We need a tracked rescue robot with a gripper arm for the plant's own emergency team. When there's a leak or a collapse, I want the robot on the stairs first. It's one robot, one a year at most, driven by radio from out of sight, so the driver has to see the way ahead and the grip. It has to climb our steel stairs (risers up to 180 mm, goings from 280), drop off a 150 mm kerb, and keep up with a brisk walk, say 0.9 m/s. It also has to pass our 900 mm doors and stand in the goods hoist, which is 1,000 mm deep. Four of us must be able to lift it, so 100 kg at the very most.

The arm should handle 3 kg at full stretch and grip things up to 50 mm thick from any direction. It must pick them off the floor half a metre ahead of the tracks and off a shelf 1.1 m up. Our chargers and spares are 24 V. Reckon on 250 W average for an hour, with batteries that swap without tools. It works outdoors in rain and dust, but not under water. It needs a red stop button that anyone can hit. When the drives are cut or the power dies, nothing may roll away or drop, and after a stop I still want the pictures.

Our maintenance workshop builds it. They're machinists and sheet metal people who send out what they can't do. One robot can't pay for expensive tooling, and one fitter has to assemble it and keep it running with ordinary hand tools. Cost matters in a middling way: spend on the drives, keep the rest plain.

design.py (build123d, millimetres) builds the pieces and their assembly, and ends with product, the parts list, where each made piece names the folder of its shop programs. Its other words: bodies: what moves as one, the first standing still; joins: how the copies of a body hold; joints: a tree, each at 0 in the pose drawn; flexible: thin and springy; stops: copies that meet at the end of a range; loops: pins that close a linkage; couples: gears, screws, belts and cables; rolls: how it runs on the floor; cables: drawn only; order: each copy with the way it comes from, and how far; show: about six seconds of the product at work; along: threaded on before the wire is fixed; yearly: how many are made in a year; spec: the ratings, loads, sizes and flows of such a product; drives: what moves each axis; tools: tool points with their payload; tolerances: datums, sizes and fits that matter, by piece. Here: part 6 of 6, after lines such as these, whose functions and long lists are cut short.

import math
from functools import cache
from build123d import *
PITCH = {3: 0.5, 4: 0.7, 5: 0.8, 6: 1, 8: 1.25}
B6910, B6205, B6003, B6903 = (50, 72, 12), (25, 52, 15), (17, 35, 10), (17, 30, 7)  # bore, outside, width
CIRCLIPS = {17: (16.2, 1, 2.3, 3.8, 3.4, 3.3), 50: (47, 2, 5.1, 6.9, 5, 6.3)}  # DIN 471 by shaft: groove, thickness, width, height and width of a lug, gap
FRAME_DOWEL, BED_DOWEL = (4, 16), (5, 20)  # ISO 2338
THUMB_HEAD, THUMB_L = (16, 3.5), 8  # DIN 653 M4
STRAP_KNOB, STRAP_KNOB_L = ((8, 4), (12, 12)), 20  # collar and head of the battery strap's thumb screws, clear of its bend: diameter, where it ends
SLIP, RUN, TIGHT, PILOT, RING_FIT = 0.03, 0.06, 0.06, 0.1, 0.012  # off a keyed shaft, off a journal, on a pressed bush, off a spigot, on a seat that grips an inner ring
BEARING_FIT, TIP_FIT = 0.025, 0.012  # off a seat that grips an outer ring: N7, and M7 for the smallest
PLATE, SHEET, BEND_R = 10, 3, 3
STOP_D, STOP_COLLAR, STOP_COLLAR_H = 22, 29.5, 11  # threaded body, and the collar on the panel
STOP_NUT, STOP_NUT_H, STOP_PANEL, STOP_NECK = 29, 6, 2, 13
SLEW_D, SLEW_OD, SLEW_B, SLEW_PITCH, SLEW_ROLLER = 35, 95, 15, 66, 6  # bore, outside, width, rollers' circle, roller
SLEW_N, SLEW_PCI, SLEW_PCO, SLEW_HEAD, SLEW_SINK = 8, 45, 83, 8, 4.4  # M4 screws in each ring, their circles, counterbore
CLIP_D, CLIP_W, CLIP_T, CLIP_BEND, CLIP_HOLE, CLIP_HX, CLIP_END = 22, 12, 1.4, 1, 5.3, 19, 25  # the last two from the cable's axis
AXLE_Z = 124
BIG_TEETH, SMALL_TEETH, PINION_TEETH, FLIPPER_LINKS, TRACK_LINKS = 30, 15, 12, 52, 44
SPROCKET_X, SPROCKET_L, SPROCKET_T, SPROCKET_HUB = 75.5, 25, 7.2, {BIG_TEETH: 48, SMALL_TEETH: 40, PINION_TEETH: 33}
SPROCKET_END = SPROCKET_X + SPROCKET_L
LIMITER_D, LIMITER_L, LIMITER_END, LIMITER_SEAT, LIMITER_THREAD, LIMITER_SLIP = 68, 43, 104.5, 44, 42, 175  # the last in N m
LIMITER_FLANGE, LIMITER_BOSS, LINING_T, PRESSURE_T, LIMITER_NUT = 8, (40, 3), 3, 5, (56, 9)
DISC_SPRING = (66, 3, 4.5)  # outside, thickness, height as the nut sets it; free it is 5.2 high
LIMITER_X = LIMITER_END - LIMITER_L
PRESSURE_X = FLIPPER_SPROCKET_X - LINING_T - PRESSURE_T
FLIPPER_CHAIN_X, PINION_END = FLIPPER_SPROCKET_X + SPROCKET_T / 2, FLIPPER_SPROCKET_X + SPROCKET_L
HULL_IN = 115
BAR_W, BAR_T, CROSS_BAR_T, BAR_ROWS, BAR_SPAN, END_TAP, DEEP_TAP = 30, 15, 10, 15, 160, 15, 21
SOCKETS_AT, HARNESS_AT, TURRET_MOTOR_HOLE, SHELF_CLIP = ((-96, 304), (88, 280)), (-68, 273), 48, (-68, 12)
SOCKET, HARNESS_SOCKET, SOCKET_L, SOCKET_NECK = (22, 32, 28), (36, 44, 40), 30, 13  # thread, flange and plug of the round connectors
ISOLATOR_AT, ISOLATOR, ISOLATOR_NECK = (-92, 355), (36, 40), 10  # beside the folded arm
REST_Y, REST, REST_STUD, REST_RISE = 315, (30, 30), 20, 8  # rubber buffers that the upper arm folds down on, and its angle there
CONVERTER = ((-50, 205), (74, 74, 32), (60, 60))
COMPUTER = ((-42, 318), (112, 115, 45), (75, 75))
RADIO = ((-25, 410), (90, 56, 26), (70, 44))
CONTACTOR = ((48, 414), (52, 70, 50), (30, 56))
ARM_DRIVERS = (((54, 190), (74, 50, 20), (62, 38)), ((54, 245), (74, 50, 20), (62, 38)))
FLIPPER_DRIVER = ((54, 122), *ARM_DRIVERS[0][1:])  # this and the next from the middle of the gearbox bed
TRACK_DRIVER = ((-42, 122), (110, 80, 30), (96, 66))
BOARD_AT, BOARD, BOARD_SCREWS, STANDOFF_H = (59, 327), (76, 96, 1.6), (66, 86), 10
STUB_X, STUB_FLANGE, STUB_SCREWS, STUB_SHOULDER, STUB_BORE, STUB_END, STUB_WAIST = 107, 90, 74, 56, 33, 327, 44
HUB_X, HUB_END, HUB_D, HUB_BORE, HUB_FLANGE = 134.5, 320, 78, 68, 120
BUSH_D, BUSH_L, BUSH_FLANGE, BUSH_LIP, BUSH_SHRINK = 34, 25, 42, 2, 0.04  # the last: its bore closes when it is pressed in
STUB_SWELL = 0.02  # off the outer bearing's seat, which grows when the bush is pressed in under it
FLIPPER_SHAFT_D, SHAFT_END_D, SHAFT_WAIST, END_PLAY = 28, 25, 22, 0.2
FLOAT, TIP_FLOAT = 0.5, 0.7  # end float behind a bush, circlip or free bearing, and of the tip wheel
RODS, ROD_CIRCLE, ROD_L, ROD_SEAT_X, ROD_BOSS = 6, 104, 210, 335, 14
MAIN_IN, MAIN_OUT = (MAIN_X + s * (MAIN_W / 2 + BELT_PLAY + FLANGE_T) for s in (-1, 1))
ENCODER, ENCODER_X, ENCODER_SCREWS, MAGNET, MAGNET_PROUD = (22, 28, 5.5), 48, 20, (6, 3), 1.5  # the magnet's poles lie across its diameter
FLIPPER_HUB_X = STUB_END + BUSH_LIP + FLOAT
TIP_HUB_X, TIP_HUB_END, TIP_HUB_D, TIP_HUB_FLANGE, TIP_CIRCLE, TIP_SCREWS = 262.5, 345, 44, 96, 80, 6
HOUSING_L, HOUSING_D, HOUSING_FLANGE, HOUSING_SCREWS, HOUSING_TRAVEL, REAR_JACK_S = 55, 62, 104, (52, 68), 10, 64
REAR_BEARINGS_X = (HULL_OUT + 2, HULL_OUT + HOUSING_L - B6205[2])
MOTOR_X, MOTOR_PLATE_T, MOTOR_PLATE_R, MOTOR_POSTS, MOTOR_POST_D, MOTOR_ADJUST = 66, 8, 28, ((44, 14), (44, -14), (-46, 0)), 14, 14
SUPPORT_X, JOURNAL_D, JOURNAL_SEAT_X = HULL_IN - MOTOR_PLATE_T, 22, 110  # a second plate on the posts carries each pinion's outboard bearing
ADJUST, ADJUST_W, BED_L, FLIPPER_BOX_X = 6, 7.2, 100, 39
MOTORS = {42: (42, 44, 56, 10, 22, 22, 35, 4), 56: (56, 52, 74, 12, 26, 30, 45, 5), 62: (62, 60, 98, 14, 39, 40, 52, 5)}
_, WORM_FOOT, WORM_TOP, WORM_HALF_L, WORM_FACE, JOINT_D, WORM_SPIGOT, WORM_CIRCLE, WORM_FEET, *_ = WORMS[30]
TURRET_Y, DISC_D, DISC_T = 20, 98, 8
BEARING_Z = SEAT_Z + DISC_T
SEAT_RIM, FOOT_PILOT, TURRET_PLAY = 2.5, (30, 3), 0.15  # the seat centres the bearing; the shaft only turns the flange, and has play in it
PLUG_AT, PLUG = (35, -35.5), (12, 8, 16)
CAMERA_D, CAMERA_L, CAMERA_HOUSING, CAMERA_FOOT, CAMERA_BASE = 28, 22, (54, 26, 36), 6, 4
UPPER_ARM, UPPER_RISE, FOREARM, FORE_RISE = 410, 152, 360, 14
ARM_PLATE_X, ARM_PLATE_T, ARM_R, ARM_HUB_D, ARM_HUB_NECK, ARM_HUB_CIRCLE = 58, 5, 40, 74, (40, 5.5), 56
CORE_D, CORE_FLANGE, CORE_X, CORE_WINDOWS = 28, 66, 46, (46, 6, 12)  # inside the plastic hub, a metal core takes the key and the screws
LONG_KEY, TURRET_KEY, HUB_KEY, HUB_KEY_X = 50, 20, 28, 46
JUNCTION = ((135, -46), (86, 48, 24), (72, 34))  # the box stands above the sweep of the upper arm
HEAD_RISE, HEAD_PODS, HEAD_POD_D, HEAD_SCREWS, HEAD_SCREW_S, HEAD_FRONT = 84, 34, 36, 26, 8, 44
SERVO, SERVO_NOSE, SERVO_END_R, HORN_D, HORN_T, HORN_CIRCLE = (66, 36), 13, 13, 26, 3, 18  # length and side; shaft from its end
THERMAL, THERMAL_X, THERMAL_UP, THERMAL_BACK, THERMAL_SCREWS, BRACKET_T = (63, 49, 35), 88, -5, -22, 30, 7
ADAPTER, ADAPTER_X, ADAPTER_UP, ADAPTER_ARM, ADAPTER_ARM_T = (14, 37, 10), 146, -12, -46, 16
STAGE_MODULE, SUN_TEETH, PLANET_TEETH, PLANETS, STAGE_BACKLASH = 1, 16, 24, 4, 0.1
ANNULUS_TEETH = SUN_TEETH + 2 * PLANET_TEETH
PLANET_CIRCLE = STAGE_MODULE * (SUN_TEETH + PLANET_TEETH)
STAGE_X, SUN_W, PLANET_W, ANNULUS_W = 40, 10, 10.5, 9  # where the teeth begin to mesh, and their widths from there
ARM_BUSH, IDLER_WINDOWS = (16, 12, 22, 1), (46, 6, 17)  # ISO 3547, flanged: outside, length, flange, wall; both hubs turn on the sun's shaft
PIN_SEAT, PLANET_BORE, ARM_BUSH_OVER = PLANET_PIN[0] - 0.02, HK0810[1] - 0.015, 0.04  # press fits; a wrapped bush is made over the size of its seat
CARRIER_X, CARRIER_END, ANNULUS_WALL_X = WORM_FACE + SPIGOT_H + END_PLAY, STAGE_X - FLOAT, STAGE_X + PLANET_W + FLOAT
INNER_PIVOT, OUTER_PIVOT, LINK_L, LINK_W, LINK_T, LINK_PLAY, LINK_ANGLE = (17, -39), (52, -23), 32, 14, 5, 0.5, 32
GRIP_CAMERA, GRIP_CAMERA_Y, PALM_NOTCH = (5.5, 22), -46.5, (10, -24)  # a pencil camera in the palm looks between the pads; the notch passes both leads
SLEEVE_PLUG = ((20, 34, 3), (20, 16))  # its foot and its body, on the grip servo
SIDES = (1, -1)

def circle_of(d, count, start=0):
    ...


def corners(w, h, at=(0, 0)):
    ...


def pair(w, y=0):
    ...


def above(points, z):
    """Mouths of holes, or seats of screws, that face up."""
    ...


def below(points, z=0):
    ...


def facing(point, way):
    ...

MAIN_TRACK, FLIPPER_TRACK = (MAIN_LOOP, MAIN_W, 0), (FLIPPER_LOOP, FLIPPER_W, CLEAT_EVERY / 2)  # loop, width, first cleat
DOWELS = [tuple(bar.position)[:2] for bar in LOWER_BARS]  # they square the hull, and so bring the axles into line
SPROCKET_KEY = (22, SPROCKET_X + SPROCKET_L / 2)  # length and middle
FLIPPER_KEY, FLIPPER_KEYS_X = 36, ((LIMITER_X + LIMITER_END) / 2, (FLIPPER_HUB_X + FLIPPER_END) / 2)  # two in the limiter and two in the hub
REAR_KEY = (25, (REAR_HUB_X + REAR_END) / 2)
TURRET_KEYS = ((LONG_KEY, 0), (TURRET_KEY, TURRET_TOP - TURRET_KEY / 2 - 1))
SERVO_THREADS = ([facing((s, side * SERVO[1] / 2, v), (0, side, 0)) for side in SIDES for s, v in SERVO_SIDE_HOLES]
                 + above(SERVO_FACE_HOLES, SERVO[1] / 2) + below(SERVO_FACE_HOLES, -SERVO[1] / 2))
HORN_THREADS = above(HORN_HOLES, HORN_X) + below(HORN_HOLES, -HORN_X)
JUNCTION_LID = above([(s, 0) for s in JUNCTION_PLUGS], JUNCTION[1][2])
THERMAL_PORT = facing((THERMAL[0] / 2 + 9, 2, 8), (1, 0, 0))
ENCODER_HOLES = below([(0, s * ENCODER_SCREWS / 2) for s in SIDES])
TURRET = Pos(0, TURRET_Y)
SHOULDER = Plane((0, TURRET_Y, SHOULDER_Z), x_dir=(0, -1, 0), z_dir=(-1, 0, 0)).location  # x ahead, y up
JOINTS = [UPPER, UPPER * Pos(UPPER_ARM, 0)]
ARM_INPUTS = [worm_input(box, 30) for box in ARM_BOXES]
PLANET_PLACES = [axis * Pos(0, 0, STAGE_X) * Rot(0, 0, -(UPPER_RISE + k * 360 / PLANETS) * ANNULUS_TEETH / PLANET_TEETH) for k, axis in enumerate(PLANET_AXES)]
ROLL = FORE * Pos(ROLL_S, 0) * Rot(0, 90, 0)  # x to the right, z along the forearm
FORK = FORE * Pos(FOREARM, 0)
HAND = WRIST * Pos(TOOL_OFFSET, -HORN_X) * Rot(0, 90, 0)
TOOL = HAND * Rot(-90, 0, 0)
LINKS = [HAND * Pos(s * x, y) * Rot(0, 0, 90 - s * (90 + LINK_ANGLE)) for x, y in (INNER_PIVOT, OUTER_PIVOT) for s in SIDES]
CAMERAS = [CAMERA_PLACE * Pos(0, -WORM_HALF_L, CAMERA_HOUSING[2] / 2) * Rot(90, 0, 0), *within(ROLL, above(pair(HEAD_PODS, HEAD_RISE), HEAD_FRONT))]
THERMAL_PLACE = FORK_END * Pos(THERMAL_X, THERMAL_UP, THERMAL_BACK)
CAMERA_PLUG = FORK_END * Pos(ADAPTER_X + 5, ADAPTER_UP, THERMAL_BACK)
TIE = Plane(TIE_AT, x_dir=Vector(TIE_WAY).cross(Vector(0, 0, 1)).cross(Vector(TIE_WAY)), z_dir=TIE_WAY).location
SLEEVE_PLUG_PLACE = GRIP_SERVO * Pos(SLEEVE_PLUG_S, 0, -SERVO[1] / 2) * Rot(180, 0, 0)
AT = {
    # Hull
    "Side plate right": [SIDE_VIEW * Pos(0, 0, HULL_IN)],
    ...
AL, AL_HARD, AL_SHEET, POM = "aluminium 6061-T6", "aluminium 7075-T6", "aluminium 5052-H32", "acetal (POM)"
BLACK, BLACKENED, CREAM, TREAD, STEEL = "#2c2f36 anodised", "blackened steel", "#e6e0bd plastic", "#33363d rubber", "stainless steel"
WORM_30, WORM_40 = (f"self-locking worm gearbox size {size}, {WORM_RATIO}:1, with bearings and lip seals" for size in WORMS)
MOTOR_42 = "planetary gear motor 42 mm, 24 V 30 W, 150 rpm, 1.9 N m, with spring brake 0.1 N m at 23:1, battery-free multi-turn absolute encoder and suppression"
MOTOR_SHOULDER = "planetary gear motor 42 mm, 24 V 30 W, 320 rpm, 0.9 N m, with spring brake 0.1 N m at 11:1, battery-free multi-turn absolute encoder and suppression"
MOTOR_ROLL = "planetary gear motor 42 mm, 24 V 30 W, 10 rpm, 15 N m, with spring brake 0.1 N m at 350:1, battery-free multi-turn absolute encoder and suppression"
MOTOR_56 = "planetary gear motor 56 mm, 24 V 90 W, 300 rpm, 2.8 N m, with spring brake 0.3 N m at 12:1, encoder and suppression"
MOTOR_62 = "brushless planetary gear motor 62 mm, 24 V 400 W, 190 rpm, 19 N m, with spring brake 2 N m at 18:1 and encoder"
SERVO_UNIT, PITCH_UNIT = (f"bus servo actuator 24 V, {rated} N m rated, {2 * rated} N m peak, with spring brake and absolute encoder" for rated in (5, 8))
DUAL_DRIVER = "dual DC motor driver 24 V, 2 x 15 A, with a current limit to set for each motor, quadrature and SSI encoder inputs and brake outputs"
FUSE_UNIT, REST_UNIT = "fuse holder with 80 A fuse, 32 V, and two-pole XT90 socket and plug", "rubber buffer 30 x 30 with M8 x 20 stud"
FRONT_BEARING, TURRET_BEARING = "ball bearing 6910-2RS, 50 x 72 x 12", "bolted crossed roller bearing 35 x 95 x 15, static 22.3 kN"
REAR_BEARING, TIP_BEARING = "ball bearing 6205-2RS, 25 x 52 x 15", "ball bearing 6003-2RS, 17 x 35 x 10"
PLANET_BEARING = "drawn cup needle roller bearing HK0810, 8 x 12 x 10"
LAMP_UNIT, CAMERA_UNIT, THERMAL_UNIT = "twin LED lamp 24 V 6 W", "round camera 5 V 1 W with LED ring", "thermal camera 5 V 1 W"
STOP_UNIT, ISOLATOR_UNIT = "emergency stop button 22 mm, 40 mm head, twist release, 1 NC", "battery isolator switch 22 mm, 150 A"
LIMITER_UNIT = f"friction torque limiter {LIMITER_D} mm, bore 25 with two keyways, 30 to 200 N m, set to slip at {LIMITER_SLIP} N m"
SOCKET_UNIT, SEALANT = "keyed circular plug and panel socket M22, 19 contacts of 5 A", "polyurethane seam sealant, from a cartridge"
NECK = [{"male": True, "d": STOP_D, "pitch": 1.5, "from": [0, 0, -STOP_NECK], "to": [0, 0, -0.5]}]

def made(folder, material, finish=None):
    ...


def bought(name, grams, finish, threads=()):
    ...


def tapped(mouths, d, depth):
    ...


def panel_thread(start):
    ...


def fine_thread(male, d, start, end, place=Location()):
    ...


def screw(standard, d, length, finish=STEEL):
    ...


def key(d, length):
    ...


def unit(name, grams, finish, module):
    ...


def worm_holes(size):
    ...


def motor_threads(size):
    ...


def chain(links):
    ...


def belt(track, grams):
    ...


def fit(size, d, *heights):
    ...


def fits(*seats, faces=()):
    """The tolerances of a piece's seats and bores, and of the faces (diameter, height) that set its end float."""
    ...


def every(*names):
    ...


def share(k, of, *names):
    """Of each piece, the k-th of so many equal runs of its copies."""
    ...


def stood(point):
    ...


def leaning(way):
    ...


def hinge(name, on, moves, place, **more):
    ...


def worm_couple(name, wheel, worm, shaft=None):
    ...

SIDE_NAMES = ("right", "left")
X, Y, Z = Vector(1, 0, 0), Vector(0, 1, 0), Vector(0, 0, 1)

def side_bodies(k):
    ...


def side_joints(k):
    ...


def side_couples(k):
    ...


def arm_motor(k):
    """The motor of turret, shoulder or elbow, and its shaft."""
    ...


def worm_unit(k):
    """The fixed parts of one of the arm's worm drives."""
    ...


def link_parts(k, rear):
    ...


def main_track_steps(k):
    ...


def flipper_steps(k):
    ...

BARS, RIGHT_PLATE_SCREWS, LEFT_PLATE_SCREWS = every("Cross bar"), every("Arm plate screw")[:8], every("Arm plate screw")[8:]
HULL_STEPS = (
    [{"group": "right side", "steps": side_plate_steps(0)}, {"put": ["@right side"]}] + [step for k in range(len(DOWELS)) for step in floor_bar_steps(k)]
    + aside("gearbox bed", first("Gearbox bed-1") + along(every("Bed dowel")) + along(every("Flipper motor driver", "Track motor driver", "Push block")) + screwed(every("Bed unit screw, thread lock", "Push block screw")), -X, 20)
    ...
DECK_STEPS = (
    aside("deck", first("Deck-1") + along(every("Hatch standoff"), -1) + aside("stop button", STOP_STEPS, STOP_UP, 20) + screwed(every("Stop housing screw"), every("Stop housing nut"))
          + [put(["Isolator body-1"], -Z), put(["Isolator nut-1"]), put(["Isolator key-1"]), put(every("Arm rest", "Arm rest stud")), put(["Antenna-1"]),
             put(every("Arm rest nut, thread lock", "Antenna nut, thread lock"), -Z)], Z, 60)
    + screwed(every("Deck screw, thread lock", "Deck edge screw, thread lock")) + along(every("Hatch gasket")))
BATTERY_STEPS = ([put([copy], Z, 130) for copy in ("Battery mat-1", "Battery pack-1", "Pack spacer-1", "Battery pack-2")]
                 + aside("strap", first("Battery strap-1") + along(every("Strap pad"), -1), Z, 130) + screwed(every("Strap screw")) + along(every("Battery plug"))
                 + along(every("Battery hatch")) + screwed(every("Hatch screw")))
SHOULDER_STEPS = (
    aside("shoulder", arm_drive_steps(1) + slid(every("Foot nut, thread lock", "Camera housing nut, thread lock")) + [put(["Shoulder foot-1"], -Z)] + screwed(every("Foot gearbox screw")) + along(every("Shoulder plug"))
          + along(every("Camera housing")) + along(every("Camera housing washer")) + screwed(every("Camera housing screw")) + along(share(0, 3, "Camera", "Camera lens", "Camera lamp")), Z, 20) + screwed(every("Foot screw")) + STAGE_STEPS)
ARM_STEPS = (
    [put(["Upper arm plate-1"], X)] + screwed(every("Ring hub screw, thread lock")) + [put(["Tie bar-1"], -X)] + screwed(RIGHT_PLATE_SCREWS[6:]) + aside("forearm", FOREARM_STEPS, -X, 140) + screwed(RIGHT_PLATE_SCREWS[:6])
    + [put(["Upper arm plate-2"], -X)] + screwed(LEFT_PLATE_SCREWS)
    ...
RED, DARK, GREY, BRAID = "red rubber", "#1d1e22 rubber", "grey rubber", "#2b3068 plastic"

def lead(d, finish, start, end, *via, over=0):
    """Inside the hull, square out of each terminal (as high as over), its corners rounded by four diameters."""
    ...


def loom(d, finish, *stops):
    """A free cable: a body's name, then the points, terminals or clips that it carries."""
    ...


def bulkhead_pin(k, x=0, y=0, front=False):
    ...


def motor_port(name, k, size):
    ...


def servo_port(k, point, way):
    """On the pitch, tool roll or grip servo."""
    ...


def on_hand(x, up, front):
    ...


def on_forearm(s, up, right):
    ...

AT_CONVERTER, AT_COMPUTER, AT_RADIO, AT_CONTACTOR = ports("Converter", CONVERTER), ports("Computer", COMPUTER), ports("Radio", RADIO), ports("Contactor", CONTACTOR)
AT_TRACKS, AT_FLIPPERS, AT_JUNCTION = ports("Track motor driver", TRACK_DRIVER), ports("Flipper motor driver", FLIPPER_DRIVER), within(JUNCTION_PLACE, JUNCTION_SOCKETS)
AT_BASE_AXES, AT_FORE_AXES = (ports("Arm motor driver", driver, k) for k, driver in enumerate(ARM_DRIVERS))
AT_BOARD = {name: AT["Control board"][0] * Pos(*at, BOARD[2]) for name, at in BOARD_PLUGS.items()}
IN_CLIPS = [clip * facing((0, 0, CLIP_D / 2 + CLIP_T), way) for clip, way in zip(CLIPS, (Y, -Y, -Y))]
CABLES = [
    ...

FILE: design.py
    lead(9, DARK, AT_TRACKS[0], motor_port("Track motor", 0, 62), (-80, 282, 150), (-84, 415, 152)), lead(9, DARK, AT_TRACKS[7], motor_port("Track motor", 1, 62), (-4, 348, 204), (74, 385, 204)),
    *[lead(7, DARK, AT_FLIPPERS[5 - k], motor_port("Flipper motor", k, 56), (s * FLIPPER_BOX_X, 440, 110)) for k, s in enumerate(SIDES)],
    lead(6, DARK, motor_port("Arm motor", 0, 42), AT_BASE_AXES[3], over=330),
    lead(8, DARK, AT_FORE_AXES[0], bulkhead_pin(0, 7, -4), (-61, 227, 276), (-61, 170, 269)), lead(5, GREY, AT_COMPUTER[0], bulkhead_pin(0, -10, -2), (-84, 200, 284), (-78, 160, 271)),
    lead(4, GREY, AT_BOARD["arm"], bulkhead_pin(0, 5, 8), (-63, 200, 315), (-63, 160, 281)), lead(4, RED, AT_CONVERTER[4], bulkhead_pin(0, -3, -9), (-73, 205, 270), (-71, 160, 264)),
    lead(5, GREY, AT_COMPUTER[1], bulkhead_pin(1), (-96, 190, 304)),
    lead(8, DARK, AT_BASE_AXES[7], bulkhead_pin(2, 3, 0), (91, 160, 280)), lead(4, DARK, AT_CONVERTER[3], bulkhead_pin(2, -5, 5), (50, 158, 308), (83, 148, 285)),
    # The harness, round the turret and up the arm
    loom(CLIP_D, BRAID, "hull", bulkhead_pin(0, front=True), IN_CLIPS[0], (-57, -59, 264), (-3, -99, 261), TIE, "turret", (138, -84, 318), "upper arm", (138, -90, 388), (106, -52, 438), IN_CLIPS[1],
         (82, 192, 492), IN_CLIPS[2], (92, 356, 550), "forearm", (110, 506, 576), (150, 530, 614), (204, 416, 670), (176, 340, 652), AT["Harness socket"][1] * Pos(0, 0, SOCKET_L)),
    # Shoulder motor, accessory plug and driving camera: they pass under the hubs, where the upper arm never sweeps
    loom(12, DARK, "hull", bulkhead_pin(2, 2, 0, True), (92, 20, 278), (126, -12, 293), (164, 3, 330), (162, 56, 360), (116, 70, 346), "turret", (70, 60, 332), (28, 74, 346), (5, 110, 365), (0, 155, 363),
         motor_port("Shoulder motor", 0, 42)),
    loom(4, DARK, "hull", bulkhead_pin(2, -8, 6, True), (82, 20, 294), (110, -8, 310), (152, -18, 342), (172, -26, 385), (152, -44, 405), (142, -62, 362), "turret", (108, -62, 328), (60, -48, 324),
         AT["Shoulder plug"][0] * facing((0, -PLUG[1] / 2, PLUG[2] / 2), -Y)),
    *[loom(d, finish, "hull", bulkhead_pin(1, x, 0, True), (-95 + x, 52, 314), (-120, -2, 292 + x), (-108, -38, 284 + x), (-74, -36, 293 + x), (-62, 4, 310 + x), "turret", (-48 + x, 62, 334), (-42 + x, 76, 400),
           (-30 + x, 60, 456 + x), CAMERAS[0] * facing((0, x, -CAMERA_L), -Z)) for d, finish, x in ((4, "#2f9e6b rubber", -4), (6, DARK, 2))],
    # From the junction box: elbow motor, roll motor, wrist sleeve, cameras; the sleeve and the thermal camera's lead hang in loops for the forearm's roll, ahead of the antenna when the arm is stowed
    loom(10, DARK, "forearm", AT_JUNCTION[0], on_forearm(75, 108, 40), on_forearm(10, 106, 28), on_forearm(-70, 90, 8), on_forearm(-135, 84, 0), motor_port("Arm motor", 1, 42)),
    loom(6, DARK, "forearm", AT_JUNCTION[1], on_forearm(114, 96, 22), on_forearm(104, 68, 0), motor_port("Roll motor", 0, 42)),
    loom(16, BRAID, "forearm", AT["Sleeve socket"][0] * Pos(0, 0, SOCKET_L), (156, 198, 656), (160, 82, 592), (144, 102, 502), (114, 196, 506), (88, 214, 536), "hand", (-2, 156, 586),
         SLEEVE_PLUG_PLACE * Pos(0, 0, SLEEVE_PLUG[1][1])),
    loom(7, DARK, "hand", servo_port(2, (SERVO[0] - SERVO_NOSE, 0, 0), X), (-66, 44, 570), (-48, 60, 522), (4, 90, 506), "wrist", (14, 100, 560), servo_port(0, (SERVO[0] - SERVO_NOSE - 8, SERVO[1] / 2, 0), Y)),
    loom(3, DARK, "wrist", servo_port(0, (18, -SERVO[1] / 2, 0), -Y), (-14, 22, 702), servo_port(1, (30, 0, SERVO[1] / 2), Z)),
    *[loom(2, DARK, "hand", start, on_hand(7 * s, -14.5, -10), on_hand(26 * s - 2, -13, -10), on_hand(39 * s - 2, -15, -24), on_hand(38 * s - 3, -24, -48), on_hand(26 * s - 5, -37, -60),
           SLEEVE_PLUG_PLACE * facing((-s * (SLEEVE_PLUG[1][0] / 2 - 0.5), 0, 10), -s * X))
      for s, start in ((1, HAND * facing((1.5, -15.5, PLATE / 2), -Z)), (-1, AT["Grip camera"][0] * facing((0, 0, -GRIP_CAMERA[1]), -Z)))],
    loom(5, DARK, "fork", CAMERA_PLUG * facing((0, ADAPTER[1] / 2, ADAPTER[2] / 2), Y), (161, 65, 686), (174, 100, 668), (148, 98, 620), (120, 86, 562), (110, 108, 514), "forearm", (100, 152, 536),
         (96, 182, 620), (104, 196, 690), on_forearm(167, 104, 70), AT_JUNCTION[4]),
    loom(3, DARK, "fork", THERMAL_PLACE * THERMAL_PORT, CAMERA_PLUG * facing((-ADAPTER[0] / 2, THERMAL_UP - ADAPTER_UP + THERMAL_PORT.position.Y, THERMAL_PORT.position.Z), -X)),
    *[loom(4, DARK, "forearm", CAMERAS[k + 1] * facing((0, 0, -CAMERA_L), -Z), on_forearm(200, 87, s * HEAD_PODS / 2 + 3), on_forearm(165 + 5 * s, 95, 21 + 9 * s), AT_JUNCTION[3 - k]) for k, s in enumerate(SIDES)],
]
STOWED = 180 - UPPER_RISE - REST_RISE
PANEL_NUT = bought("panel nut M22 x 1.5", 4, "grey plastic", panel_thread(0))
PENNY_WASHER, LARGE_WASHER = bought("penny washer M5, 20 x 1.5", 3, STEEL), bought("large washer ISO7093 M6, 18 x 1.6", 3, STEEL)

product = {
    "name": "Tracked rescue robot with flippers and arm",
    "yearly": 1,
    "pieces": {
        "Side plate right": made("side_plate_right", AL),
        "Side plate left": made("side_plate_left", AL),
        "Cross bar": made("cross_bar", AL, BLACK),
        "Top bar": made("top_bar", AL),
        "Turret shelf": made("turret_shelf", AL, BLACK),
        "Gearbox bed": made("gearbox_bed", AL),
        "Frame screw": screw(7380, 5, 20),
        "Frame dowel": {"bought": f"ISO2338 {FRAME_DOWEL[0]}x{FRAME_DOWEL[1]}"},
        "Bed screw, thread lock": screw(7380, 5, 20),
        "Bed dowel": {"bought": f"ISO2338 {BED_DOWEL[0]}x{BED_DOWEL[1]}"},
        "Nose": made("nose", AL_SHEET, "#8a93a6 paint"),
        "Front guard": made("front_guard", AL_SHEET, BLACK),
        "Guard nut": {"bought": "CLINCH M4"},
        "Guard screw": screw(7380, 4, 16, "blackened steel"),
        "Grommet": {**bought("rubber grommet for a 4 mm cable, hole 9, panel 3", 0.5, "black rubber"), "material": "rubber"},
        "Floor": made("floor", AL),
        "Tail wall": made("tail_wall", AL_SHEET),
        "Nose seal": {**bought(SEALANT, 1, "grey rubber"), "material": "rubber"},
        "Tail seal": {**bought(SEALANT, 1, "grey rubber"), "material": "rubber"},
        "Deck": made("deck", AL_SHEET),
        "Nose screw, thread lock": screw(7380, 5, 16),
        "Floor screw, thread lock": screw(7380, 5, 12),
        "Tail screw, thread lock": screw(7380, 5, 16),
        "Tail wall screw, thread lock": screw(7380, 5, 12),
        "Floor edge screw, thread lock": screw(7380, 4, 12),
        "Deck edge screw, thread lock": screw(7380, 4, 10),
        "Deck screw, thread lock": screw(7380, 5, 12),
        "Hatch standoff": {"bought": "STANDOFF M4x5"},
        "Hatch gasket": made("hatch_gasket", "foam", "black rubber"),
        "Battery hatch": made("battery_hatch", AL_SHEET),
        "Hatch screw": bought(f"knurled thumb screw DIN 653 M4 x {THUMB_L}", 6, STEEL, [{"male": True, "d": 4, "pitch": PITCH[4], "from": [0, 0, 0], "to": [0, 0, -THUMB_L]}]),
        "Slope rail": made("slope_rail", AL_SHEET),
        "Rail screw": screw(7380, 4, 12, "blackened steel"),
        "Lamp plate": made("lamp_plate", AL_SHEET),
        "Lamp plate screw": screw(7380, 4, 16),
        "Lamp": bought(LAMP_UNIT, 110, "black plastic"),
        "Lamp lens clear": bought(LAMP_UNIT, 3, "#f1e6cf plastic"),
        "Lamp lens yellow": bought(LAMP_UNIT, 3, "#ecd84e plastic"),
        "Lamp washer": bought("large washer ISO7093 M4, 12 x 1", 1, STEEL),
        "Lamp screw": screw(7380, 4, 16),
        "Lamp nut": {"bought": "ISO10511 M4"},
        "Bulkhead": made("bulkhead", AL_SHEET, BLACK),
        "Motor grommet": {**bought(f"rubber grommet for a 42 mm tube, hole {TURRET_MOTOR_HOLE}, panel 3", 5, "black rubber"), "material": "rubber"},
        "Bulkhead socket": bought(SOCKET_UNIT, 45, "black plastic", NECK),
        "Socket nut": PANEL_NUT,
        "Harness socket": bought("keyed circular plug and panel socket M36, 35 contacts of 13 A", 85, "black plastic", fine_thread(True, HARNESS_SOCKET[0], -SOCKET_NECK, -0.5)),
        "Harness socket nut": bought("panel nut M36 x 1.5", 5, "grey plastic", fine_thread(False, HARNESS_SOCKET[0], 0, 6)),
        "Harness clip": {**bought("nylon P-clip 22 mm, 12 wide, M5, black", 2, "black plastic"), "material": "pa6"},
        "Arm clip": {**bought("nylon P-clip 22 mm, 12 wide, M5, natural", 2, "white plastic"), "material": "pa6"},
        "Cable tie": {**bought("nylon cable tie 4.8 wide, natural", 1, "white plastic"), "material": "pa6", "flexible": True},
        "Clip screw, thread lock": screw(7380, 5, 8),
        "Bulkhead screw, thread lock": screw(7380, 4, 10),
        "Tray": made("tray", AL_SHEET),
        "Tray screw, thread lock": screw(7380, 5, 12),
        "Converter": unit("DC-DC converter 24 V to 12 V, 10 A", 270, "aluminium", CONVERTER),
        "Computer": unit("fanless computer 12 V 25 W with inertial unit", 600, "dark grey paint", COMPUTER),
        "Radio": unit("5 GHz radio with network switch, 12 V 6 W, outside antenna", 130, "white plastic", RADIO),
        "Contactor": unit("fused relay box: contactor 150 A, coil 24 V 4 W, minus bus, fuses 80, 30, 30, 15 and 10 A", 330, "black plastic", CONTACTOR),
        "Arm motor driver": unit(DUAL_DRIVER, 90, "#24407a paint", ARM_DRIVERS[0]),
        "Flipper motor driver": unit(DUAL_DRIVER, 90, "#24407a paint", FLIPPER_DRIVER),
        "Track motor driver": unit("dual brushless motor driver 24 V, 2 x 40 A, with brake outputs", 380, "#24407a paint", TRACK_DRIVER),
        "Tray unit screw, thread lock": screw(7380, 4, 8),
        "Bed unit screw, thread lock": screw(4762, 4, 14),
        "Board standoff": bought("hexagon standoff M3 x 10, tapped through", 2, "brass", tapped(above([(0, 0)], STANDOFF_H), 3, STANDOFF_H)),
        "Standoff screw": screw(7380, 3, 8),
        "Control board": made("control_board", "FR4", "green plastic"),
        "Board screw": screw(7380, 3, 6),
        "Battery frame": made("battery_frame", POM, "black plastic"),
        "Strap pad": made("strap_pad", "foam", "black rubber"),
        "Battery mat": made("battery_mat", "rubber EPDM", "black rubber"),
        "Battery pack": bought("lithium polymer battery pack 22.2 V 12 Ah with protection board and its thermistor, balance socket and lifting loop", 1550, "#2b4f9e plastic"),
        "Pack spacer": made("pack_spacer", "foam", "black rubber"),
        "Battery strap": made("battery_strap", AL_SHEET),
        "Strap nut": {"bought": "CLINCH M4"},
        "Strap screw": bought(f"knurled thumb screw M4 x {STRAP_KNOB_L} with collar, head {STRAP_KNOB[-1][0]}", 10, STEEL, [{"male": True, "d": 4, "pitch": PITCH[4], "from": [0, 0, 0], "to": [0, 0, -STRAP_KNOB_L]}]),
        "Fuse holder": bought(FUSE_UNIT, 45, "black plastic"),
        "Battery plug": bought(FUSE_UNIT, 8, "yellow plastic"),
        "Fuse screw": screw(4762, 4, 20),
        "Fuse nut": {"bought": "CLINCH M4"},
        "Stop housing": made("stop_housing", "PA12", "yellow plastic"),
        "Stop housing screw": screw(10642, 4, 16),
        "Stop housing nut": {"bought": "ISO10511 M4"},
        "Emergency stop body": {**bought(STOP_UNIT, 14, "#d9d9d2 plastic", NECK), "material": "pa6"},
        "Emergency stop head": {**bought(STOP_UNIT, 14, "red plastic"), "material": "pa6"},
        "Emergency stop nut": {**bought(STOP_UNIT, 4, "grey plastic", panel_thread(-STOP_PANEL - STOP_NUT_H)), "material": "pa6"},
        "Emergency stop contacts": {**bought(STOP_UNIT, 17, "grey plastic"), "material": "pa6"},
        "Isolator body": bought(ISOLATOR_UNIT, 90, "black plastic", [{"male": True, "d": STOP_D, "pitch": 1.5, "from": [0, 0, -SHEET], "to": [0, 0, ISOLATOR_NECK]}]),
        "Isolator key": bought(ISOLATOR_UNIT, 10, "red plastic"),
        "Isolator nut": PANEL_NUT,

        "Arm rest": {**bought(REST_UNIT, 23, "black rubber"), "material": "rubber"},
        "Arm rest stud": bought(REST_UNIT, 19, "zinc steel", [{"male": True, "d": 8, "pitch": PITCH[8], "from": [0, 0, 0], "to": [0, 0, -REST_STUD]}]),
        "Arm rest nut, thread lock": {"bought": "ISO4032 M8"},
        "Antenna": bought("folding 5 GHz antenna with M6 stud", 20, "black plastic", [{"male": True, "d": 6, "pitch": 1, "from": [0, 0, 0], "to": [0, 0, -8]}]),
        "Antenna nut, thread lock": {"bought": "ISO4035 M6"},
        "Stub axle": made("stub_axle", AL_HARD),
        "Stub screw": screw(7380, 6, 16),
        "Bush": made("bush", "phosphor bronze"),
        "Front bearing inner": bought(FRONT_BEARING, 50, "ground steel"),
        "Front bearing outer": bought(FRONT_BEARING, 80, "ground steel"),
        "Front hub": {**made("front_hub", AL, BLACK), "threads": tapped(above(circle_of(ROD_CIRCLE, RODS), MAIN_IN), 6, MAIN_IN - HUB_X)},
        "Axle circlip": {**bought("shaft circlip DIN 471 50 x 2, groove 47 x 2.15", 10, "blackened steel"), "material": "spring steel", "flexible": True},
        "Tie rod, thread lock": {"bought": f"ROD M6x{ROD_L}"},
        "Front wheel": made("front_wheel", "PA12", "black plastic"),
        "Wheel spacer": made("wheel_spacer", POM, CREAM),
        "Flipper wheel": made("flipper_wheel", "PA12", "black plastic"),
        "Flange ring": made("flange_ring", AL_SHEET, BLACK),
        "Ring screw": {"bought": "TAPPING 2.9x9.5", "finish": STEEL},
        "Rod washer": {"bought": "ISO7089 M6"},
        "Rod nut": {"bought": "ISO7040 M6"},
        "Flipper shaft": made("flipper_shaft", "steel C45", BLACKENED),
        "Flipper sprocket key": key(SHAFT_END_D, FLIPPER_KEY),
        "Flipper sprocket": made("flipper_sprocket", AL_HARD),
        "Limiter hub": bought(LIMITER_UNIT, 470, BLACKENED, fine_thread(True, LIMITER_THREAD, LIMITER_X, PRESSURE_X - DISC_SPRING[2] + 0.5)),
        "Limiter lining": bought(LIMITER_UNIT, 11, "#5b4a3a plastic"),
        "Limiter pressure ring": bought(LIMITER_UNIT, 80, BLACKENED),
        "Limiter disc spring": {**bought(LIMITER_UNIT, 48, BLACKENED), "material": "spring steel"},
        "Limiter nut": bought(LIMITER_UNIT, 70, BLACKENED, fine_thread(False, LIMITER_THREAD, 0, LIMITER_NUT[1])),
        "Magnet cap": made("magnet_cap", AL),
        "Encoder magnet": {"bought": "MAGNET 6x3"},
        "Cap screw, thread lock": screw(7380, 4, 16),
        "Encoder bracket": made("encoder_bracket", AL_SHEET),
        "Bracket screw, thread lock": screw(7380, 5, 12),
        "Flipper encoder": bought("absolute magnetic encoder 14 bit, 5 V", 6, "black plastic", tapped(ENCODER_HOLES, 3, ENCODER[2])),
        "Encoder screw": screw(7380, 3, 8),
        "Flipper gearbox": bought(WORM_40, 1500, "aluminium", worm_holes(40)),
        "Flipper gearbox cap": bought(WORM_40, 5, "dark grey plastic"),
        "Flipper worm wheel": bought(WORM_40, 620, "bronze", tapped(above([(0, 0)], PINION_END - FLIPPER_BOX_X - 0.5), 6, END_TAP)),
        "Flipper worm": bought(WORM_40, 220, "ground steel"),
        "Gearbox washer": {"bought": "ISO7089 M6"},
        "Gearbox screw": screw(4762, 6, 25),
        "Gearbox nut, thread lock": {"bought": "ISO4032 M6"},
        "Push block": made("push_block", AL),
        "Push block screw": screw(7380, 5, 25),
        "Push screw, thread lock": screw(4762, 6, 30),
        "Flipper motor": bought(MOTOR_56, 1300, "dark grey paint", motor_threads(56)),
        "Flipper motor shaft": bought(MOTOR_56, 50, "steel"),
        "Flipper motor adapter": made("flipper_motor_adapter", AL),
        "Flipper motor screw": screw(10642, 5, 12),
        "Flipper adapter screw": screw(4762, 5, 12),
        "Flipper pinion": bought(f"sprocket 08B-1, {PINION_TEETH} teeth, bore 18, keyway 6", 150, "steel"),
        "Pinion washer": bought("penny washer M6, 24 x 2", 7, STEEL),
        "Pinion screw, thread lock": screw(7380, 6, 12),
        "Flipper chain": chain(FLIPPER_LINKS),
        "Rear housing": made("rear_housing", AL),
        "Housing screw": screw(4762, 6, 25),
        "Housing washer": {"bought": "ISO7089 M6"},
        "Rear bearing inner": bought(REAR_BEARING, 48, "ground steel"),
        "Rear bearing outer": bought(REAR_BEARING, 80, "ground steel"),
        "Rear shaft": made("rear_shaft", "steel C45", BLACKENED),
        "Shaft sleeve": made("shaft_sleeve", AL),
        "Rear sprocket key": key(SHAFT_END_D, SPROCKET_KEY[0]),
        "Rear sprocket": made("sprocket", AL_HARD),
        "Rear hub key": key(SHAFT_END_D, REAR_KEY[0]),
        "Rear hub": made("rear_hub", AL_HARD),
        "Rear end washer": made("end_washer", "stainless steel 304"),
        "Rear end screw, thread lock": screw(7380, 8, 20),
        "Rear wheel": made("rear_wheel", "PA12", "black plastic"),
        "Rear flange ring": made("flange_ring", AL_SHEET, BLACK),
        "Rear ring screw": {"bought": "TAPPING 2.9x9.5", "finish": STEEL},
        "Rear wheel washer": {"bought": "ISO7089 M6"},
        "Rear wheel screw, thread lock": screw(4762, 6, 20),
        "Rear jack block": made("jack_block", AL),
        "Rear block screw": screw(7380, 5, 25),
        "Rear jack screw, thread lock": screw(4762, 6, 40),
        "Track motor": bought(MOTOR_62, 2700, "dark grey paint", motor_threads(62)),
        "Track motor shaft": bought(MOTOR_62, 80, "steel", tapped(above([(0, 0)], MOTORS[62][4]), 5, END_TAP)),
        "Track motor plate": made("track_motor_plate", AL),
        "Track motor screw": screw(7380, 5, 16),
        "Track pinion": bought("sprocket 08B-1, 15 teeth, bore 14, keyway 5", 290, "steel"),
        "Track pinion screw, thread lock": screw(7380, 5, 16),
        "Pinion journal": made("pinion_journal", "steel C45", BLACKENED),
        "Pinion bearing inner": {"bought": "BEARING 6903"},
        "Pinion bearing outer": {"bought": "BEARING 6903"},
        "Pinion support": made("pinion_support", AL),
        "Motor post": made("motor_post", AL),
        "Slot cover": made("slot_cover", "stainless steel 304"),
        "Motor post screw": screw(4762, 6, 60),
        "Track chain": chain(TRACK_LINKS),
        "Guide post": made("guide_post", AL, BLACK),
        "Guide rail": made("guide_rail", "PA12", "black plastic"),
        "Guide washer": bought("heavy washer DIN 7349 M8, 21 x 4", 9, STEEL),
        "Guide screw": screw(4762, 8, 100),
        "Main belt": belt(MAIN_TRACK, 2300),
        "Main cleat": made("main_cleat", "rubber NR", TREAD),
        "Main cleat strip": made("main_cleat_strip", AL_SHEET),
        "Main cleat screw, thread lock": screw(7380, 4, 8, "blackened steel"),
        "Flipper hub key": key(SHAFT_END_D, FLIPPER_KEY),
        "Flipper hub": made("flipper_hub", AL_HARD),
        "Flipper end washer": made("end_washer", "stainless steel 304"),
        "Flipper end screw, thread lock": screw(7380, 8, 20),
        "Flipper plate": made("flipper_plate", AL),
        "Flipper plate screw": screw(4762, 6, 20, "blackened steel"),
        "Flipper spine": made("flipper_spine", AL_SHEET, BLACK),
        "Spine screw, thread lock": screw(7380, 6, 12),
        "Roller axle": made("roller_axle", AL_HARD),
        "Roller": made("roller", POM, "black plastic"),
        "Roller washer": LARGE_WASHER,
        "Roller screw, thread lock": screw(7380, 6, 12),
        "Roller axle screw, thread lock": screw(7380, 6, 20),
        "Tip axle": made("tip_axle", AL_HARD),
        "Tip bearing inner": bought(TIP_BEARING, 14, "ground steel"),
        "Tip bearing outer": bought(TIP_BEARING, 25, "ground steel"),
        "Tip hub": made("tip_hub", AL),
        "Tip wheel": made("tip_wheel", "PA12", "#30343c plastic"),
        "Tip wheel screw, thread lock": screw(7380, 5, 16),
        "Tip washer": bought("large washer DIN 440 M6, 22 x 2", 5, STEEL),
        "Tip screw, thread lock": screw(4762, 6, 12),
        "Slide block": made("slide_block", AL),
        "Tip axle screw": screw(7380, 8, 30),
        "Tip jack block": made("jack_block", AL),
        "Tip block screw": screw(7380, 5, 25),
        "Tip jack screw, thread lock": screw(7380, 6, 30, "blackened steel"),
        "Flipper belt": belt(FLIPPER_TRACK, 1450),
        "Flipper cleat": made("flipper_cleat", "rubber NR", TREAD),
        "Flipper cleat strip": made("flipper_cleat_strip", AL_SHEET),
        "Flipper cleat screw, thread lock": screw(7380, 4, 8, "blackened steel"),
        "Arm gearbox": bought(WORM_30, 750, "#d5d8dc paint", worm_holes(30)),
        "Arm gearbox cap": bought(WORM_30, 5, "dark grey plastic"),
        "Arm worm wheel": bought(WORM_30, 280, "bronze"),
        "Arm worm": bought(WORM_30, 130, "ground steel"),
        "Arm motor": bought(MOTOR_42, 615, "black paint", motor_threads(42)),
        "Arm motor shaft": bought(MOTOR_42, 25, "steel"),
        "Shoulder motor": bought(MOTOR_SHOULDER, 615, "black paint", motor_threads(42)),
        "Shoulder motor shaft": bought(MOTOR_SHOULDER, 25, "steel"),
        "Arm motor adapter": made("arm_motor_adapter", AL),
        "Arm motor screw": screw(10642, 4, 12),
        "Arm adapter screw": screw(4762, 4, 12),
        "Gearbox key": key(JOINT_D, LONG_KEY),
        "Shelf screw": screw(4762, 6, 20),
        "Turret shaft": made("turret_shaft", "alloy steel 42CrMo4", BLACKENED),
        "Turret key": key(JOINT_D, TURRET_KEY),
        "Turret washer": PENNY_WASHER,
        "Turret end screw, thread lock": screw(7380, 5, 12),
        "Bearing seat": made("bearing_seat", AL, BLACK),
        "Seat screw": screw(7380, 6, 12),
        "Turret bearing outer": {**bought(TURRET_BEARING, 371, "ground steel"), "material": "bearing steel"},
        "Turret bearing inner": {**bought(TURRET_BEARING, 249, "ground steel", tapped(above(circle_of(SLEW_PCI, SLEW_N), SLEW_B), 4, SLEW_B)), "material": "bearing steel"},
        "Outer ring screw": screw(4762, 4, 16),
        "Turret flange": made("turret_flange", AL_HARD),
        "Inner ring screw": screw(10642, 4, 20),
        "Shoulder foot": made("shoulder_foot", AL),
        "Foot gearbox screw": screw(10642, 6, 20),
        "Foot nut, thread lock": {"bought": "ISO4032 M6"},
        "Foot screw": screw(7380, 5, 12),
        "Shoulder plug": bought("keyed two-pole accessory plug and socket, 30 A", 6, "#f0552a plastic"),
        "Camera housing": made("camera_housing", "PA12", "black plastic"),
        "Camera housing washer": {"bought": "ISO7089 M6", "finish": BLACKENED},
        "Camera housing screw": screw(7380, 6, 20, "blackened steel"),
        "Camera housing nut, thread lock": {"bought": "ISO4032 M6"},
        "Camera": bought(CAMERA_UNIT, 22, "dark grey plastic"),
        "Camera lens": bought(CAMERA_UNIT, 1, "#41588a plastic"),
        "Camera lamp": bought(CAMERA_UNIT, 0.1, "#cfe6f2 plastic"),
        "Sun shaft": made("sun_shaft", "alloy steel 42CrMo4", BLACKENED),
        "Planet carrier": made("planet_carrier", AL_HARD, BLACK),
        "Carrier screw, thread lock": screw(4762, 6, 16, "zinc steel"),
        "Planet pin": {**bought("hardened dowel pin ISO 8734 A, 8 m6 x 20", 7.9, "ground steel"), "material": "bearing steel"},
        "Planet": made("planet", "case-hardening steel 16MnCr5"),
        "Planet bearing cup": {**bought(PLANET_BEARING, 1.65, "steel"), "material": "bearing steel"},
        "Planet bearing needles": {**bought(PLANET_BEARING, 1.35, "ground steel"), "material": "bearing steel"},
        "Ring hub": made("ring_hub", "alloy steel 42CrMo4", "zinc steel"),
        "Ring hub screw, thread lock": screw(7380, 5, 10, "zinc steel"),
        "Idler core": made("idler_core", AL_HARD),
        "Shoulder bush": bought("flanged composite plain bush ISO 3547, 14 x 16 x 12, PTFE on steel", 5.6, "grey steel"),
        "Joint shaft": made("joint_shaft", "alloy steel 42CrMo4", BLACKENED),
        "Hub key": key(JOINT_D, HUB_KEY),
        "Drive hub": made("drive_hub", AL_HARD),
        "Hub core": made("hub_core", AL_HARD),
        "Plastic hub": made("plastic_hub", POM, CREAM),
        "Joint washer": PENNY_WASHER,
        "Joint end screw, thread lock": screw(7380, 5, 12),
        "Upper arm plate": made("upper_arm_plate", AL),
        "Tie bar": made("tie_bar", AL, BLACK),
        "Arm plate screw": screw(7380, 5, 16),
        "Forearm plate with ear": made("forearm_plate_with_ear", AL),
        "Forearm plate": made("forearm_plate", AL),
        "Forearm root screw, thread lock": screw(7380, 6, 12),
        "Junction box": bought("junction box with keyed sockets, USB hub and 12 V to 5 V converter", 85, "black plastic", tapped(below(corners(*JUNCTION[2])), 4, 6)
                               + [thread for mouth, size in zip(JUNCTION_LID, (HARNESS_SOCKET, SOCKET)) for thread in fine_thread(False, size[0], 0, -SOCKET_NECK - 1, mouth)]),
        "Junction screw": screw(7380, 4, 8),
        "Sleeve socket": bought(SOCKET_UNIT, 45, "black plastic", NECK),
        "Roll housing screw": screw(7380, 4, 12),
        "Roll housing": made("roll_housing", AL, BLACK),
        "Roll bearing inner": {"bought": "BEARING 6003"},
        "Roll bearing outer": {"bought": "BEARING 6003"},
        "Bearing spacer": made("bearing_spacer", AL),
        "Roll shaft": made("roll_shaft", AL_HARD),
        "Roll circlip": {**bought("shaft circlip DIN 471 17 x 1, groove 16.2 x 1.1", 0.8, "blackened steel"), "material": "spring steel", "flexible": True},
        "Roll retainer": made("roll_retainer", AL),
        "Roll adapter screw": screw(4762, 4, 16),
        "Roll motor": bought(MOTOR_ROLL, 615, "black paint", motor_threads(42)),
        "Roll motor shaft": bought(MOTOR_ROLL, 25, "steel"),
        "Sensor head": made("sensor_head", "PA12", "black plastic"),
        "Sensor head screw": screw(7380, 4, 12),
        "Fork base": made("fork_base", AL),
        "Fork base screw": screw(4762, 4, 14),
        "Fork cheek": made("fork_cheek", AL),
        "Cheek screw": screw(7380, 4, 12),
        "Horn spacer": made("horn_spacer", "PA12", "#9566c4 plastic"),
        "Idler spacer": made("horn_spacer", "PA12", "white plastic"),
        "Pitch horn screw, thread lock": screw(4762, 3, 25),
        "Pitch servo": bought(PITCH_UNIT, 265, "#70747f paint", tapped(SERVO_THREADS, 3, 5)),
        "Pitch servo horn": bought(PITCH_UNIT, 15, "black paint", tapped(HORN_THREADS, 3, 7)),
        "Servo": bought(SERVO_UNIT, 180, "#70747f paint", tapped(SERVO_THREADS, 3, 5)),
        "Servo horn": bought(SERVO_UNIT, 15, "black paint", tapped(HORN_THREADS, 3, 7)),
        "Wrist plate": made("wrist_plate", AL_SHEET, BLACK),
        "Wrist screw, thread lock": screw(7380, 3, 6),
        "Thermal camera bracket": made("thermal_camera_bracket", "PA12", "white plastic"),
        "Thermal bracket screw": screw(7380, 4, 12),
        "Thermal camera": bought(THERMAL_UNIT, 90, "#8d97b0 paint", tapped(below(pair(THERMAL_SCREWS)), 3, 6)),
        "Thermal window": bought(THERMAL_UNIT, 3, "#34466e plastic"),
        "Thermal camera screw": screw(7380, 3, 12),
        "Camera plug": bought("USB plug and socket, keyed", 8, "#5d677d plastic"),
        "Tool plate": made("tool_plate", AL),
        "Tool horn screw, thread lock": screw(4762, 3, 16),
        "Servo riser": made("servo_riser", "PA12", "black plastic"),
        "Riser screw": screw(7380, 3, 25),
        "Palm": made("palm", AL, BLACK),
        "Palm screw": screw(7380, 4, 20),
        "Range sensor": bought("laser range sensor 5 V, 2 m", 3, "aluminium"),
        "Grip camera": bought("pencil camera 5.5 mm, USB, 5 V 0.5 W, with LED ring", 3, "stainless steel"),
        "Sleeve plug": bought("keyed 19-pole plug and flanged socket, with the servo's feed and two sensor outlets", 12, "black plastic"),
        "Sleeve plug screw, thread lock": screw(7380, 3, 6),
        "Drive link": made("drive_link", "case-hardening steel 16MnCr5", BLACKENED),
        "Drive link screw, thread lock": screw(10642, 3, 10),
        "Toothed link": made("toothed_link", "case-hardening steel 16MnCr5", BLACKENED),
        "Rear link": made("rear_link", AL, BLACK),
        "Front link": made("front_link", AL, BLACK),
        "Link pin, thread lock": bought("shoulder screw 5 x 16, M4, 12.9", 4, STEEL, [{"male": True, "d": 4, "pitch": 0.7, "from": [0, 0, 0], "to": [0, 0, -4.5]}]),
        "Finger": made("finger", AL, BLACK),
        "Finger pad": made("finger_pad", "rubber NR", "black rubber"),
    },
    "bodies": {
        "hull": [], **side_bodies(0), **side_bodies(1),
        "turret": ["Arm worm wheel-1", "Gearbox key-1", *share(0, 3, "Camera", "Camera lens", "Camera lamp"), *worm_unit(1),
                   *every("Turret shaft", "Turret key", "Turret washer", "Turret end screw, thread lock", "Turret bearing inner", "Turret flange", "Inner ring screw", "Shoulder foot", "Foot gearbox screw",
                          "Foot nut, thread lock", "Foot screw", "Shoulder plug", "Camera housing", "Camera housing washer", "Camera housing screw", "Camera housing nut, thread lock",
                          "Planet carrier", "Carrier screw, thread lock", "Planet pin", "Planet bearing needles")],
        "sun": ["Sun shaft-1", "Arm worm wheel-2", "Gearbox key-2", *share(0, 2, "Joint washer", "Joint end screw, thread lock")],
        **{f"planet {k + 1}": share(k, PLANETS, "Planet", "Planet bearing cup") for k in range(PLANETS)},
        "upper arm": ["Arm clip-1", "Harness clip-2", *every("Clip screw, thread lock")[1:], "Arm worm wheel-3", "Gearbox key-3", *share(1, 2, "Joint washer", "Joint end screw, thread lock"),
                      *every("Ring hub", "Ring hub screw, thread lock", "Idler core", "Shoulder bush", "Joint shaft", "Hub key", "Drive hub", "Hub core", "Plastic hub", "Upper arm plate", "Tie bar", "Arm plate screw")],
        "forearm": ["Harness socket-2", *worm_unit(2), *share(3, 4, "Arm motor adapter", "Arm motor screw"), *[copy for k in (1, 2) for copy in share(k, 3, "Camera", "Camera lens", "Camera lamp")],
                    *every("Forearm plate with ear", "Forearm plate", "Forearm root screw, thread lock", "Roll housing screw", "Roll housing", "Roll bearing outer", "Bearing spacer", "Roll motor", "Sensor head", "Sensor head screw",
                           "Roll retainer", "Roll adapter screw", "Junction box", "Junction screw", "Sleeve socket")],
        **{f"{name} worm": share(k, 3, "Arm worm") + arm_motor(k)[1:] for k, name in enumerate(("turret", "shoulder", "elbow"))},
        "fork": ["Pitch servo horn-1", *every("Roll motor shaft", "Roll shaft", "Roll bearing inner", "Roll circlip", "Fork base", "Fork base screw", "Fork cheek", "Cheek screw", "Horn spacer", "Idler spacer",
                                        "Pitch horn screw, thread lock", "Thermal camera bracket", "Thermal bracket screw", "Thermal camera", "Thermal window", "Thermal camera screw", "Camera plug")],
        "wrist": ["Pitch servo-1", "Servo-1", *every("Wrist plate", "Wrist screw, thread lock")],
        "hand": ["Servo horn-1", "Servo-2", *every("Tool plate", "Tool horn screw, thread lock", "Servo riser", "Riser screw", "Palm", "Palm screw", "Range sensor", "Grip camera",
                                                   "Sleeve plug", "Sleeve plug screw, thread lock")],
        "inner link right": ["Servo horn-2", *every("Drive link screw, thread lock"), *link_parts(0, "Drive link-1")], "inner link left": link_parts(1, "Toothed link-1"),
        **{f"outer link {side}": link_parts(k + 2, f"Rear link-{k + 1}") for k, side in enumerate(SIDE_NAMES)},
        **{f"finger {side}": share(k, 2, "Finger", "Finger pad") for k, side in enumerate(SIDE_NAMES)}},
    "joins": [
        *[[bush, axle, "press"] for k, axle in enumerate(every("Stub axle")) for bush in share(k, 2, "Bush")],
        *[[ring, seat, "press"] for rings, seats in (("Front bearing outer", "Front hub"), ("Tip bearing outer", "Tip hub")) for k, seat in enumerate(every(seats)) for ring in share(k, 2, rings)],
        *[[ring, seat, "press"] for ring, seat in zip(every("Rear bearing outer")[1::2] + every("Plastic hub"), every("Rear housing", "Idler core", "Hub core"))],
        *[[bush, hub, "press"] for bush, hub in zip(every("Shoulder bush", "Planet bearing cup"), every("Ring hub", "Idler core", "Idler core", "Planet"))],
        *[[pin, "Planet carrier-1", "press"] for pin in every("Planet pin")],
        *[[dowel, BARS[k % len(DOWELS)], "press"] for k, dowel in enumerate(every("Frame dowel"))],
        *[[dowel, "Gearbox bed-1", "press"] for dowel in every("Bed dowel")],
        *[[ring, journal, "press"] for ring, journal in zip(every("Pinion bearing inner"), every("Pinion journal"))],
        *[[seal, sheet, "glue"] for seals, sheet in (("Nose seal", "Nose-1"), ("Tail seal", "Tail wall-1")) for seal in every(seals)],
        *[[nut, sheet, "press"] for nuts, sheet in (("Hatch standoff", "Deck-1"), ("Strap nut", "Tray-1"), ("Fuse nut", "Tray-1"), ("Guard nut", "Front guard-1")) for nut in every(nuts)],
        *[[cleat, strip, "overmould"] for cleat, strip in zip(every("Main cleat", "Flipper cleat"), every("Main cleat strip", "Flipper cleat strip"))],
        *[[a, b, "glue"] for names in (("Encoder magnet", "Magnet cap"), ("Finger pad", "Finger"), ("Range sensor", "Palm"), ("Shoulder plug", "Shoulder foot"), ("Camera plug", "Thermal camera bracket"),
                                       ("Grip camera", "Palm"), ("Strap pad", "Battery strap"))
          for a, b in zip(*map(every, names))],
        *[[camera, housing, "glue"] for camera, housing in zip(every("Camera"), ("Camera housing-1", "Sensor head-1", "Sensor head-1"))]],
    "joints": [
        *side_joints(0), *side_joints(1),
        # Each range is the joint's own; in some combinations the controller must keep the arm off the hull and the gripper off the fork
        hinge("turret", "hull", "turret", TURRET * Pos(0, 0, BEARING_Z), range=[-210, 150]),  # one full turn, less of it the way that winds the harness on
        hinge("shoulder", "turret", "upper arm", SHOULDER, range=[-UPPER_RISE - REST_RISE, STOWED]),
        hinge("sun", "turret", "sun", SHOULDER),
        *[hinge(f"planet {k + 1}", "turret", f"planet {k + 1}", facing((place * Pos(0, 0, PLANET_W / 2)).position, -X)) for k, place in enumerate(PLANET_PLACES)],
        hinge("elbow", "upper arm", "forearm", JOINTS[1], range=[-22, 148]),
        *[hinge(f"{name} worm", on, f"{name} worm", place) for name, on, place in zip(("turret", "shoulder", "elbow"), ("hull", "turret", "forearm"), ARM_INPUTS)],
        hinge("forearm roll", "forearm", "fork", ROLL, range=[-170, 170]),
        hinge("wrist pitch", "fork", "wrist", FORK, range=[0, 2 * (90 + FORE_RISE)]),
        hinge("tool roll", "wrist", "hand", TOOL, range=[-180, 180]),
        hinge("grip", "hand", "inner link right", LINKS[0], range=[-56, 17]),
        *[hinge(name, "hand", name, place) for name, place in zip(("inner link left", "outer link right", "outer link left"), LINKS[1:])],
        *[hinge(f"finger {side}", f"inner link {side}", f"finger {side}", LINKS[k] * Pos(LINK_L, 0)) for k, side in enumerate(SIDE_NAMES)]],
    "stops": [{"joint": "shoulder", "at": STOWED, "between": ["Upper arm plate-1", "Arm rest-1"]}],
    "loops": [{"between": [f"finger {side}", f"outer link {side}"], "at": stood((LINKS[k + 2] * Pos(LINK_L, 0)).position), "axis": leaning(Y)} for k, side in enumerate(SIDE_NAMES)],
    "couples": [
        *side_couples(0), *side_couples(1),
        *[{"follows": f"planet {k + 1}", "drive": "shoulder", "ratio": ANNULUS_TEETH / PLANET_TEETH, "between": [planet, "Ring hub-1"]} for k, planet in enumerate(every("Planet"))],
        {"follows": "sun", "drive": "planet 1", "ratio": -PLANET_TEETH / SUN_TEETH, "between": ["Sun shaft-1", "Planet-1"]},
        *[worm_couple(name, f"Arm worm wheel-{k + 1}", f"Arm worm-{k + 1}", shaft) for k, (name, shaft) in enumerate((("turret", None), ("shoulder", "sun"), ("elbow", None)))],
        {"follows": "inner link left", "drive": "grip", "ratio": -1, "between": ["Toothed link-1", "Drive link-1"]}],

    "drives": [
        *[{"joint": f"track {side}", "by": share(k, 2, "Track motor", "Track motor shaft"), "rated": 35, "peak": 60, "speed": 570, "brake": True} for k, side in enumerate(SIDE_NAMES)],
        # A landing slips the flipper's limiter at the drive's peak; the encoder, on the shaft, keeps the true angle
        *[{"joint": f"flipper {side}", "by": share(k, 2, "Flipper motor", "Flipper motor shaft"), "rated": 110, "peak": 175, "speed": 14, "brake": True} for k, side in enumerate(SIDE_NAMES)],
        # The size 30 gearbox sets these ratings, at the shoulder through the planetary stage; at all three the driver's current limit sets the peak
        *[{"joint": name, "by": arm_motor(k), "rated": rated, "peak": peak, "speed": speed, "brake": True}
          for k, (name, rated, peak, speed) in enumerate((("turret", 30, 65, 18), ("shoulder", 65, 90, 9.6), ("elbow", 30, 65, 18)))],
        {"joint": "forearm roll", "by": every("Roll motor", "Roll motor shaft"), "rated": 15, "peak": 25, "speed": 60, "brake": True},
        {"joint": "wrist pitch", "by": every("Pitch servo", "Pitch servo horn"), "rated": 8, "peak": 16, "speed": 60, "brake": True},
        *[{"joint": name, "by": share(k, 2, "Servo", "Servo horn"), "rated": 5, "peak": 10, "speed": speed, "brake": True} for k, (name, speed) in enumerate((("tool roll", 90), ("grip", 60)))]],
    "tools": [{"on": "Finger pad-1", "at": stood(AT["Finger pad"][0].position), "payload_kg": 3}],
    "rolls": {"along": [0, -1, 0], "wheels": [[f"track {side}", f"Rear wheel-{k + 1}"] for k, side in enumerate(SIDE_NAMES)]},
    "tolerances": {
        "Front hub": fits(fit("JS7", B6910[1] - BEARING_FIT, HUB_X + 6, HUB_END - 6), faces=[(HUB_BORE + 2.4, z) for z in (HUB_X + B6910[2], HUB_END - B6910[2])]),
        "Stub axle": fits(fit("h6", B6910[0], HUB_X + 6), fit("h6", B6910[0] - STUB_SWELL, HUB_END - 6), fit("H7", BUSH_D, STUB_X + 6, STUB_END - 6), fit("h8", STUB_SHOULDER - RUN, HULL_IN + 5),
                          faces=[(BUSH_FLANGE, STUB_X), (B6910[0] + 2, HUB_X), (B6910[0] - 2, HUB_END + FLOAT + CIRCLIPS[B6910[0]][1]), (BUSH_FLANGE, STUB_END)]),
        "Bush": fits(fit("js6", BUSH_D + TIGHT, -BUSH_L / 2), fit("H7", FLIPPER_SHAFT_D + BUSH_SHRINK, -BUSH_L / 2)),
        "Flipper shaft": fits(fit("h8", FLIPPER_SHAFT_D - RUN, STUB_X + 6, STUB_END - 6), fit("h7", SHAFT_END_D - SLIP, *FLIPPER_KEYS_X), faces=[(SHAFT_END_D + 1, z) for z in (LIMITER_END, FLIPPER_HUB_X)]),
        "Flipper hub": fits(fit("H7", SHAFT_END_D, FLIPPER_KEYS_X[1])), "Flipper sprocket": fits(fit("H8", LIMITER_SEAT, SPROCKET_T / 2)),
        "Tip hub": fits(fit("JS7", B6003[1] - TIP_FIT, TIP_HUB_X + 6, TIP_HUB_END - 6)), "Tip axle": fits(fit("h6", B6003[0], TIP_HUB_X + 6)),
        "Rear housing": fits(fit("H7", B6205[1], 10), fit("JS7", B6205[1] - BEARING_FIT, HOUSING_L - 6)),
        "Rear shaft": fits(fit("js6", B6205[0], *[x + 6 for x in REAR_BEARINGS_X]), fit("h7", SHAFT_END_D - SLIP, SPROCKET_KEY[1], REAR_KEY[1])),
        "Rear hub": fits(fit("H7", SHAFT_END_D, REAR_KEY[1])), "Rear sprocket": fits(fit("H7", SHAFT_END_D, SPROCKET_L / 2)),
        "Pinion journal": fits(fit("js6", B6903[0] + RING_FIT, SUPPORT_X + 3), fit("H7", MOTORS[62][3], SPROCKET_END + 2)), "Pinion support": fits(fit("H7", B6903[1], MOTOR_PLATE_T / 2)),
        "Bearing seat": fits(fit("H7", SLEW_OD, DISC_T + 1)), "Turret shaft": fits(fit("h7", JOINT_D - SLIP, 0), fit("h8", JOINT_D - TURRET_PLAY, TURRET_KEYS[1][1])),
        "Turret flange": fits(fit("h7", SLEW_D - SLIP, -SLEW_B / 2), fit("H7", JOINT_D, 0), fit("h8", FOOT_PILOT[0] - PILOT, DISC_T + 1)), "Shoulder foot": fits(fit("H8", FOOT_PILOT[0], DISC_T / 2)),
        "Sun shaft": fits(fit("h7", JOINT_D - SLIP, 0, ARM_PLATE_X)), "Planet": fits(fit("JS6", PLANET_BORE, PLANET_W / 2)),
        "Planet carrier": fits(fit("H7", WORM_SPIGOT, WORM_FACE + 1), [{"at": [x, y + PIN_SEAT / 2, CARRIER_END - 3], "size": "H7"} for x, y in circle_of(PLANET_CIRCLE, PLANETS)]),
        "Ring hub": fits(fit("H7", ARM_BUSH[0], ARM_PLATE_X)), "Idler core": fits(fit("H7", ARM_BUSH[0], CORE_X), fit("h8", CORE_D + PILOT, CORE_X - 6)),
        "Joint shaft": fits(fit("h7", JOINT_D - SLIP, 0)), "Drive hub": fits(fit("H7", JOINT_D, HUB_KEY_X)), "Hub core": fits(fit("H7", JOINT_D, HUB_KEY_X), fit("h8", CORE_D + PILOT, CORE_X - 6)),
        "Plastic hub": fits(fit("H8", CORE_D, CORE_X - 6)), "Roll housing": fits(fit("H7", B6003[1], 6)), "Roll shaft": fits(fit("js6", B6003[0], 6), fit("H7", MOTORS[42][3], 6)),
        **{f"Side plate {side}": fits([{"at": [0, AXLE_Z + STUB_SHOULDER / 2, PLATE / 2], "size": "H8"}]) for side in SIDE_NAMES},
        "together": [[f"Side plate {side}", other] for side in SIDE_NAMES for other in ("Cross bar", "Gearbox bed")]},
    "cables": CABLES,
    "order": HULL_STEPS + DECK_STEPS + main_track_steps(0) + main_track_steps(1) + flipper_steps(0) + flipper_steps(1) + SHOULDER_STEPS + ARM_STEPS + BATTERY_STEPS,
    "show": [
        {"move": {"flipper left": -70, "roll": 300}, "seconds": 1},
        {"move": {"flipper left": 0, "elbow": 30, "grip": 17}, "seconds": 0.8},
        {"move": {"shoulder": -85, "elbow": 70, "wrist pitch": 60, "turret": 30}, "seconds": 1.2},
        {"move": {"shoulder": -120, "elbow": 85, "wrist pitch": 110, "forearm roll": 45, "tool roll": 90}, "seconds": 1},
        {"move": {"grip": -50}, "seconds": 0.5},
        {"move": {"shoulder": -50, "elbow": 50, "turret": -30, "forearm roll": 0, "flipper right": -70, "roll": 0}, "seconds": 1.5}],
    "spec": {"grams": 75000, "volts": 24, "watts": 250, "run_hours": 1, "use": "vehicle, outdoor"},
}
